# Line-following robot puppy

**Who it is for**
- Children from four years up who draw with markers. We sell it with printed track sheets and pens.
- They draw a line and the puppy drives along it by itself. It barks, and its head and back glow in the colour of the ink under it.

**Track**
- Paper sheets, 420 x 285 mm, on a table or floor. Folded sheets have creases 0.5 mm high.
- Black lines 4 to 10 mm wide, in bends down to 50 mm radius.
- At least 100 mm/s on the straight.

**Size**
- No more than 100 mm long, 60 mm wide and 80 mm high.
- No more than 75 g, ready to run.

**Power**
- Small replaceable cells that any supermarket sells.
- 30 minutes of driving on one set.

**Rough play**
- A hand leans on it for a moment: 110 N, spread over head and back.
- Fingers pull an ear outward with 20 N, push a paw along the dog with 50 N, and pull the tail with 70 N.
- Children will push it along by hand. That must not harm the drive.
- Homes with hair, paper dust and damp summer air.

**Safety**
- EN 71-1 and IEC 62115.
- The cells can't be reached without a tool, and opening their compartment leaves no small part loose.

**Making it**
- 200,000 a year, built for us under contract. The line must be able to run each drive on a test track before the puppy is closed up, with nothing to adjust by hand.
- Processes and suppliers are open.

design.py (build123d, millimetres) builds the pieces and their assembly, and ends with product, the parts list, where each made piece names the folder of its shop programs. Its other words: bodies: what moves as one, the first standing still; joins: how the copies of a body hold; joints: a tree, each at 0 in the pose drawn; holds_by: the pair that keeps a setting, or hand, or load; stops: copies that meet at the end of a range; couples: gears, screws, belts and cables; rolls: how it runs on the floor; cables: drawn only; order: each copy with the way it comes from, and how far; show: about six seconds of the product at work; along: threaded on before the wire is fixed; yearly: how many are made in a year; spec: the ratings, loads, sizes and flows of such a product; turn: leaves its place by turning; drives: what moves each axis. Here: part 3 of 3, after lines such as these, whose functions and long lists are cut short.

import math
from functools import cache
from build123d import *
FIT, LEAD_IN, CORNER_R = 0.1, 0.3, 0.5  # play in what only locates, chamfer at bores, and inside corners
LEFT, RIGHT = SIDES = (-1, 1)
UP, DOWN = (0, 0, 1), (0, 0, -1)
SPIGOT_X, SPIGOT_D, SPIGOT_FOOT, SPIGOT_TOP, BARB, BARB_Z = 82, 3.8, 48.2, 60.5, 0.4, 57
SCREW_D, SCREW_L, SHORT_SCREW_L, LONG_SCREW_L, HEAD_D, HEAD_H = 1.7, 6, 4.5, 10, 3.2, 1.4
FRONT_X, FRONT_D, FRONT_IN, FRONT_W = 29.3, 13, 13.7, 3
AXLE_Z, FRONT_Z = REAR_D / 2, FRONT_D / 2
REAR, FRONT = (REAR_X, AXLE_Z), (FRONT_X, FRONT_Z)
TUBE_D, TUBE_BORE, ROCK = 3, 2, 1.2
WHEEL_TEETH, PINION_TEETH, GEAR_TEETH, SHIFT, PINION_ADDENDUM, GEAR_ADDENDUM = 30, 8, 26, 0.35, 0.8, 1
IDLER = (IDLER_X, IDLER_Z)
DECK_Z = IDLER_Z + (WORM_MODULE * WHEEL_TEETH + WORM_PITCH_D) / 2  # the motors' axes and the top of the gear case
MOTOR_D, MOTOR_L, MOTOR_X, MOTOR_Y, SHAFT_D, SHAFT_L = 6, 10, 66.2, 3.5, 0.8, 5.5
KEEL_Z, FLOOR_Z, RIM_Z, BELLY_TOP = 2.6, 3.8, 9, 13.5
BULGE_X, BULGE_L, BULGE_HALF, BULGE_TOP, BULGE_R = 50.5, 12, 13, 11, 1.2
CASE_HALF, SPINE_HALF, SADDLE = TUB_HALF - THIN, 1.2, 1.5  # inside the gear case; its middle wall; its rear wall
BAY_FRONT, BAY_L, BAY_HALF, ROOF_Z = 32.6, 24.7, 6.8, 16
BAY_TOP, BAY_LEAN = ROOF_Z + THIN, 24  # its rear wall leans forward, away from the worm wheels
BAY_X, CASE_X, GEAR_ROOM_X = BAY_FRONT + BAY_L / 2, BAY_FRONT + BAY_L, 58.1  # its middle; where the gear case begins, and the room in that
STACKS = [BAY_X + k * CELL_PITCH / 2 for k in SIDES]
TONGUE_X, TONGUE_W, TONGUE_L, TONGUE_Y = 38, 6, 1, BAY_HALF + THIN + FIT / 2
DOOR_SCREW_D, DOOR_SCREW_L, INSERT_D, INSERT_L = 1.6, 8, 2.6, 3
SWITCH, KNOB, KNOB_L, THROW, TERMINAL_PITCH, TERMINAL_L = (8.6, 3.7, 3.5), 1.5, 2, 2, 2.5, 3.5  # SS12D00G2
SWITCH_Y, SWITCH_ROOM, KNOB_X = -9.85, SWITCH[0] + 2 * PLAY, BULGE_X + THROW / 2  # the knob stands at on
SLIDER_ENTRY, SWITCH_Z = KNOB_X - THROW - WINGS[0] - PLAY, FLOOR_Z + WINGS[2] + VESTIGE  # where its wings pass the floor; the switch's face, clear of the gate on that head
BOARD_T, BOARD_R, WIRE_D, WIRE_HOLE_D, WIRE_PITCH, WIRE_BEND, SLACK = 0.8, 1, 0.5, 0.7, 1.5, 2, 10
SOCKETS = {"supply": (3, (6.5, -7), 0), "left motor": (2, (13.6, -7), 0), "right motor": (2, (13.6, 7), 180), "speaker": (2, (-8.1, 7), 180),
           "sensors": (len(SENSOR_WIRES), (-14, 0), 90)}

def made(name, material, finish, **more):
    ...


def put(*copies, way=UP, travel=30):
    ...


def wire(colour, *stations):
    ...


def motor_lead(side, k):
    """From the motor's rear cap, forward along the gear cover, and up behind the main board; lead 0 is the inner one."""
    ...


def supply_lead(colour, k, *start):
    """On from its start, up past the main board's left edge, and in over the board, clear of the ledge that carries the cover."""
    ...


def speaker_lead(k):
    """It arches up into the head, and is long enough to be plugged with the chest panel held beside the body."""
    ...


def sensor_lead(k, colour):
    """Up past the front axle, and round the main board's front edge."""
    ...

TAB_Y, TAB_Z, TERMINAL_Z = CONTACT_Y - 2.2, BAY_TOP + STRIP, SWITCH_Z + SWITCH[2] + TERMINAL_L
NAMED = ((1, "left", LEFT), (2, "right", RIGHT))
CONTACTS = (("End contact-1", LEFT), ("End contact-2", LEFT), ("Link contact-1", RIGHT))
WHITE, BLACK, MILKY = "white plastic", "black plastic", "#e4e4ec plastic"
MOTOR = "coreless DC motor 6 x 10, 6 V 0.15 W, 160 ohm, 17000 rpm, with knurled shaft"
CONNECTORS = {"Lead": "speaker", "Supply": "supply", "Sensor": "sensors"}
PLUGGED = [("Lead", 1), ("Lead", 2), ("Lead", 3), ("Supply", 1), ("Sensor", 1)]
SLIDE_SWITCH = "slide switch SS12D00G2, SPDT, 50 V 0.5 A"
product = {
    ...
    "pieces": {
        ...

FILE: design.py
        **made("Worm", "acetal (POM)", WHITE), **made("Compound gear", "PA6", "#e8e0c8 plastic"), **made("Axle gear", "acetal (POM)", WHITE),
        **made("Clutch", "acetal (POM)", WHITE), **made("Front axle", "aluminium 6061-T6", "aluminium"), **made("Weight", "cold-heading steel C10C", "nickel"),
        **made("Gear pin", "stainless steel 304", "stainless steel"),
        **made("Half axle", "bolt steel 23MnB4", "nickel"), **made("Wheel pin", "cold-heading steel C10C", "nickel"),
        **made("Rear hub", "ABS", BLACK), **made("Tyre", "TPE", "black rubber"), **made("Front wheel", "acetal (POM)", BLACK),
        **made("End contact", "stainless spring steel 301", "nickel", flexible=True, set=True),
        **made("Link contact", "stainless spring steel 301", "nickel", flexible=True, set=True),
        **made("Slider", "ABS", BLACK), **made("Sensor hood", "ABS", BLACK),
        **made("Sensor board", "FR4", "green"), **made("Main board", "FR4", "green"),
        "Motor case": {"bought": MOTOR, "material": "steel", "finish": "nickel", "grams": 1.2},
        "Motor shaft": {"bought": MOTOR, "material": "steel", "finish": "stainless steel", "grams": 0.06},
        "Switch case": {"bought": SLIDE_SWITCH, "material": "steel", "finish": "nickel", "grams": 0.25},
        "Switch knob": {"bought": SLIDE_SWITCH, "material": "PA6", "finish": BLACK, "grams": 0.02},
        "Cell": {"bought": "button cell LR44, alkaline, 1.5 V 120 mAh", "material": "steel", "finish": "nickel", "grams": 1.95},
        "Speaker": {"bought": "speaker 13 x 2.5, 32 ohm 0.5 W", "material": "steel", "finish": BLACK, "grams": 0.8},
        "Keeper": {"bought": "screw retaining washer 1.3 x 2.6 x 0.3", "material": "PA6", "finish": WHITE, "grams": 0.002},  # drawn as the thread widens it
        "Pull ribbon": {"bought": "polyester ribbon 3 x 0.08", "material": "fabric", "finish": "red fabric", "grams": 0.02},
        **{f"{name} {what}": {"bought": f"{what} JST SH, {SOCKETS[at][0]} pins, 1 A: " + number.format(SOCKETS[at][0]), "material": "PA6", "finish": WHITE, "grams": 0.02 * SOCKETS[at][0]}
           for name, at in CONNECTORS.items() for what, number in (("socket", "BM{:02}B-SRSS-TB"), ("plug", "SHR-{:02}V-S"))},
        **{name: {"bought": f"TAPPING {SCREW_D}x{SCREW_L}"} for name in ("Body screw", "Left leg screw", "Cover screw", "Sensor screw")},
        "Right leg screw": {"bought": f"TAPPING {SCREW_D}x{LONG_SCREW_L}"}, "Board screw": {"bought": f"TAPPING {SCREW_D}x{SHORT_SCREW_L}"},
        "Door screw": {"bought": f"ISO7045 M{DOOR_SCREW_D}x{DOOR_SCREW_L}"}, "Door insert": {"bought": f"INSERT M{DOOR_SCREW_D}x{INSERT_L}"},
    },
    "bodies": {
        "frame": ["Chassis-1"],
        **{f"{name} wheel": [f"Half axle-{n}", f"Axle gear-{n}", f"Clutch-{n}", f"Rear hub-{n}", f"Tyre-{n}"] for n, name, _ in NAMED},
        **{f"{name} gear": [f"Compound gear-{n}"] for n, name, _ in NAMED},
        **{f"{name} rotor": [f"Motor shaft-{n}", f"Worm-{n}"] for n, name, _ in NAMED},
        "front axle": ["Front axle-1", "Wheel pin-1", "Wheel pin-2"],
        **{f"{name} front wheel": [f"Front wheel-{n}"] for n, name, _ in NAMED},
        "slider": ["Switch knob-1", "Slider-1"],
    },
    "joins": [
        *[[f"{a}-{n}", f"{b}-{n}", "press"] for n in (1, 2)
          for a, b in (("Worm", "Motor shaft"), ("Clutch", "Half axle"), ("Rear hub", "Half axle"), ("Tyre", "Rear hub"))],
        *[[f"Wheel pin-{n}", "Front axle-1", "press"] for n in (1, 2)],
        ["Door insert-1", "Chassis-1", "press"],
        *[join for name, n in PLUGGED for join in ([f"{name} socket-{n}", "Main board-1", "solder"], [f"{name} plug-{n}", f"{name} socket-{n}", "press"])],
        *[[copy, "Chassis-1", "stake"] for copy, _ in CONTACTS],  # the tab is bent over, not upset
        *[[f"Motor case-{n}", "Chassis-1", "glue"] for n in (1, 2)],  # a dab of hot-melt against turning, which peels off
        ["Keeper-1", "Door screw-1", "press"],  # it is run on over the thread, which cuts into it
        ["Door strap-1", "Battery door-1", "stake"],  # its foot is upset in the door's recess
        ["Switch case-1", "Chassis-1", "glue"], ["Pull ribbon-1", "Chassis-1", "glue"], ["Speaker-1", "Chest panel-1", "glue"],
        ["Tail cap-1", "Tail-1", "glue"],  # solvent-bonded over 100 mm2, behind its barb
        ["Left cover-1", "Right cover-1", "glue"],
        *[[f"{side} {a}-1", f"{side} {b}-1", "glue"] for side in ("Left", "Right") for a, b in (("cover", "body"), ("visor", "body"), ("ear", "cover"))],
    ],
    "joints": [
        {"name": "rocker", "type": "hinge", "on": "frame", "moves": "front axle", "at": [FRONT_X, 0, FRONT_Z], "axis": [1, 0, 0], "range": [-ROCK, ROCK], "holds_by": "load"},
        *[{"name": f"{name} {what}", "type": "hinge", "on": on, "moves": f"{name} {what}", "at": [at[0], side * out, at[1]], "axis": axis}
          for _, name, side in NAMED
          for what, on, at, out, axis in (("wheel", "frame", REAR, CASE_HALF, [0, -1, 0]), ("gear", "frame", IDLER, MOTOR_Y, [0, -1, 0]),
                                          ("rotor", "frame", (MOTOR_X, DECK_Z), MOTOR_Y, [-1, 0, 0]), ("front wheel", "front axle", FRONT, FRONT_IN + FRONT_W / 2, [0, -1, 0]))],
        {"name": "switch", "type": "slide", "on": "frame", "moves": "slider", "at": [KNOB_X, SWITCH_Y, SWITCH_Z], "axis": [-1, 0, 0], "range": [0, THROW],
         "holds_by": ["Switch case-1", "Switch knob-1"]},
    ],
    "stops": [{"joint": "switch", "at": at, "between": ["Switch knob-1", "Switch case-1"]} for at in (0, THROW)],
    "couples": [
        *[{"follows": f"{name} gear", "drive": f"{name} wheel", "ratio": -GEAR_TEETH / PINION_TEETH, "between": [f"Compound gear-{n}", f"Axle gear-{n}"]} for n, name, _ in NAMED],
        *[{"follows": f"{name} rotor", "drive": f"{name} gear", "ratio": -WHEEL_TEETH, "between": [f"Worm-{n}", f"Compound gear-{n}"]} for n, name, _ in NAMED],
    ],
    # Each motor has 160 ohm and 3 mN m/A, and takes 4 mA idling. On the straight, with 6 mA at 5.3 V, it turns 13,800 rpm: 141 rpm at the wheel, or 118 mm/s.
    # At 14 mA it gives 0.03 mN m, and 0.07 with both stalled on 4.4 V; through 97.5 to 1 at 37 % that is 1.1 and 2.5 mN m.
    "drives": [{"joint": f"{name} wheel", "by": [f"Motor case-{n}", f"Motor shaft-{n}"], "rated": 0.0011, "peak": 0.0025, "speed": 850} for n, name, _ in NAMED],
    "rolls": {"along": [-1, 0, 0], "wheels": [[f"{name} {what}", f"{copy}-{n}"] for n, name, _ in NAMED for what, copy in (("wheel", "Tyre"), ("front wheel", "Front wheel"))]},
    # Cells: 6 V from four LR44 in series, behind about 20 ohm; they give 200 mA at most. Plus runs from the rear end contact through the slide switch,
    # which also stops the drives, to J1 and the resettable fuse F1 (200 mA); minus from the front end contact to J1 and Q4, which blocks reversed cells.
    # Motors and speaker hang on this rail; the controller, lamps and sensors take 25 mA at 3.3 V from the regulator U2.
    # Running, the dog takes 37 mA at 5.3 V; with both motors stalled while it barks, 93 mA at 4.1 V, so that U2 still regulates.
    # Left and right motor (6 V, 38 mA at most): switched by Q1 and Q2, with flyback diodes, two leads each to J2 and J3.
    # J2, J3 and J4 have one pin-out: the switched side on pin 1, plus on pin 2.
    # Speaker (32 ohm, with 100 ohm in series; 45 mA at most): Q3, two leads to J4. Red, green and blue lamps for head and back: on the main board, on three pins of U1.
    # Two infrared line sensors, and the colour sensor with its three lamps on three other pins: on the sensor board, eight leads to J5.
    # U1 stops the motor on the side whose sensor sees the line; its program is not part of this design.
    # Each lead but the one from the cells to the switch ends in a keyed plug on the main board; its other end is soldered, and relieved by a dab of glue that isn't drawn
    "cables": [
        wire("red", ((STACKS[1], -TAB_Y, TAB_Z), UP), (((STACKS[1] + BULGE_X) / 2, (SWITCH_Y - TAB_Y) / 2, TAB_Z + WIRE_BEND), (0, -1, 0)),
             ((BULGE_X, SWITCH_Y, ROOF_Z), DOWN), ((BULGE_X, SWITCH_Y, TERMINAL_Z), DOWN)),
        supply_lead("red", 2, ((BULGE_X + TERMINAL_PITCH, SWITCH_Y, TERMINAL_Z), UP), ((BULGE_X, SWITCH_Y - WIRE_PITCH, BAY_TOP), (-0.6, 0, 1))),
        supply_lead("black", 0, ((STACKS[0], -TAB_Y, TAB_Z), UP), ((BAY_X - WIRE_BEND, -BAY_HALF - WIRE_PITCH, DECK_Z), (1, -1, 0.4))),
        *[motor_lead(side, k) for side in SIDES for k in (0, 1)],
        *[speaker_lead(k) for k in (0, 1)],
        *[sensor_lead(k, colour) for k, colour in enumerate(("yellow", "black", "brown", "green", "blue", "white", "red", "orange"))],
    ],
    # The gears are greased before their cover goes on
    "order": [
        put("Chassis-1"), put("Door insert-1"),
        *[{"put": [copy], "path": [[0, 0, -25]]} for copy, _ in CONTACTS],
        *[step for n, name, side in NAMED for step in (
            {"group": f"{name} axle", "steps": [put(f"Half axle-{n}"), *[put(f"{what}-{n}", way=(0, way * side, 0))
                                                                       for what, way in (("Clutch", -1), ("Axle gear", -1), ("Rear hub", 1), ("Tyre", 1))]]},
            put(f"@{name} axle"))],
        {"group": "gears", "steps": [put("Gear pin-1"), *[put(f"Compound gear-{n}", way=(0, side, 0)) for n, _, side in NAMED]]}, put("@gears"),
        *[step for n, name, _ in NAMED for step in (
            {"group": f"{name} motor", "steps": [put(f"Motor case-{n}", f"Motor shaft-{n}"), put(f"Worm-{n}", way=(-1, 0, 0))]}, put(f"@{name} motor"))],
        put("Gear cover-1"), put("Cover screw-1", "Cover screw-2"),
        put("Front axle-1", way=(0, LEFT, 0)), *[put(f"{what}-{n}", way=(0, side, 0)) for n, _, side in NAMED for what in ("Front wheel", "Wheel pin")],
        {"put": ["Slider-1"], "path": [[SLIDER_ENTRY - KNOB_X, 0, 0], [0, 0, -15]]}, put("Switch case-1", "Switch knob-1"),
        put("Sensor board-1", way=DOWN), put("Sensor hood-1", way=DOWN), put("Sensor screw-1"),
        {"group": "board", "steps": [put("Main board-1"), put(*[f"{name} socket-{n}" for name, n in PLUGGED])]}, put("@board"), put("Board screw-1", "Board screw-2"),
        put("Lead plug-1", "Lead plug-2", "Supply plug-1", "Sensor plug-1"),
        {"group": "left side", "steps": [put("Left body-1"), put("Left foreleg-1", "Left hindleg-1", way=(0, LEFT, 0)), put("Left leg screw-1", "Left leg screw-2", way=(0, RIGHT, 0))]},
        put("@left side", way=(0, LEFT, 0)), put("Weight-1", way=(0, RIGHT, 0)),
        {"group": "chest", "steps": [put("Chest panel-1"), put("Speaker-1", way=(1, 0, 0))]}, put("@chest", way=(0, RIGHT, 0), travel=35), put("Lead plug-3", travel=45),
        {"put": ["Door strap-1"], "path": [[0, 0, RIM_Z - KEEL_Z + LEAD_IN], [0, 30, 0]]},  # in over the chassis's rim, under the main board
        put("Right body-1", way=(0, RIGHT, 0)), put("Body screw-1", "Body screw-2", "Body screw-3", way=(0, RIGHT, 0)),
        put("Right foreleg-1", "Right hindleg-1", way=(0, RIGHT, 0)), put("Right leg screw-1", "Right leg screw-2", way=(0, RIGHT, 0)),
        put("Left visor-1", way=(0, LEFT, 0)), put("Right visor-1", way=(0, RIGHT, 0)), put("Left cover-1", way=(0, LEFT, 0)),
        {"group": "tail", "steps": [put("Tail-1"), put("Tail cap-1")]}, put("@tail", way=(0, RIGHT, 0)),
        put("Right cover-1", way=(0, RIGHT, 0)), put("Left ear-1", way=(0, LEFT, 0)), put("Right ear-1", way=(0, RIGHT, 0)),
        put("Pull ribbon-1", way=DOWN), *[put(f"Cell-{n}", way=DOWN) for n in (1, 2, 3, 4)],
        put("Keeper-1", way=DOWN),  # in the works it goes on the screw behind the door, and the three swing in together
        {"put": ["Battery door-1"], "turn": {"at": [BAY_X, -TONGUE_Y, FLOOR_Z], "axis": [-1, 0, 0], "angle": 10}, "path": [[0, 1.1, -0.2], [0, 0, -15]]},
        put("Door screw-1", way=DOWN),
    ],
    "show": [
        {"move": {"switch": THROW}, "seconds": 0.4}, {"move": {"switch": 0}, "seconds": 0.4}, {"light": True, "seconds": 0.6},
        {"move": {"roll": 240}, "seconds": 3, "steady": True}, {"move": {"roll": 300}, "seconds": 1.5},
    ],
    "spec": {"size": [85, 55, 75], "grams": 55, "volts": 6, "watts": 0.3, "run_hours": 0.5,
             "loads": [{"on": ["Left cover-1", "Right cover-1"], "newtons": 110, "way": [0, 0, -1]},
                       {"on": "Left ear-1", "newtons": 20, "way": [0, -1, 0], "at": [28.5, -22, 36]},
                       {"on": "Left foreleg-1", "newtons": 50, "way": [1, 0, 0], "at": [23, -20, 4]},
                       {"on": "Tail cap-1", "newtons": 70, "way": [0.3, 0, 1], "at": [SPIGOT_X, 0, BARB_Z]}]},
}
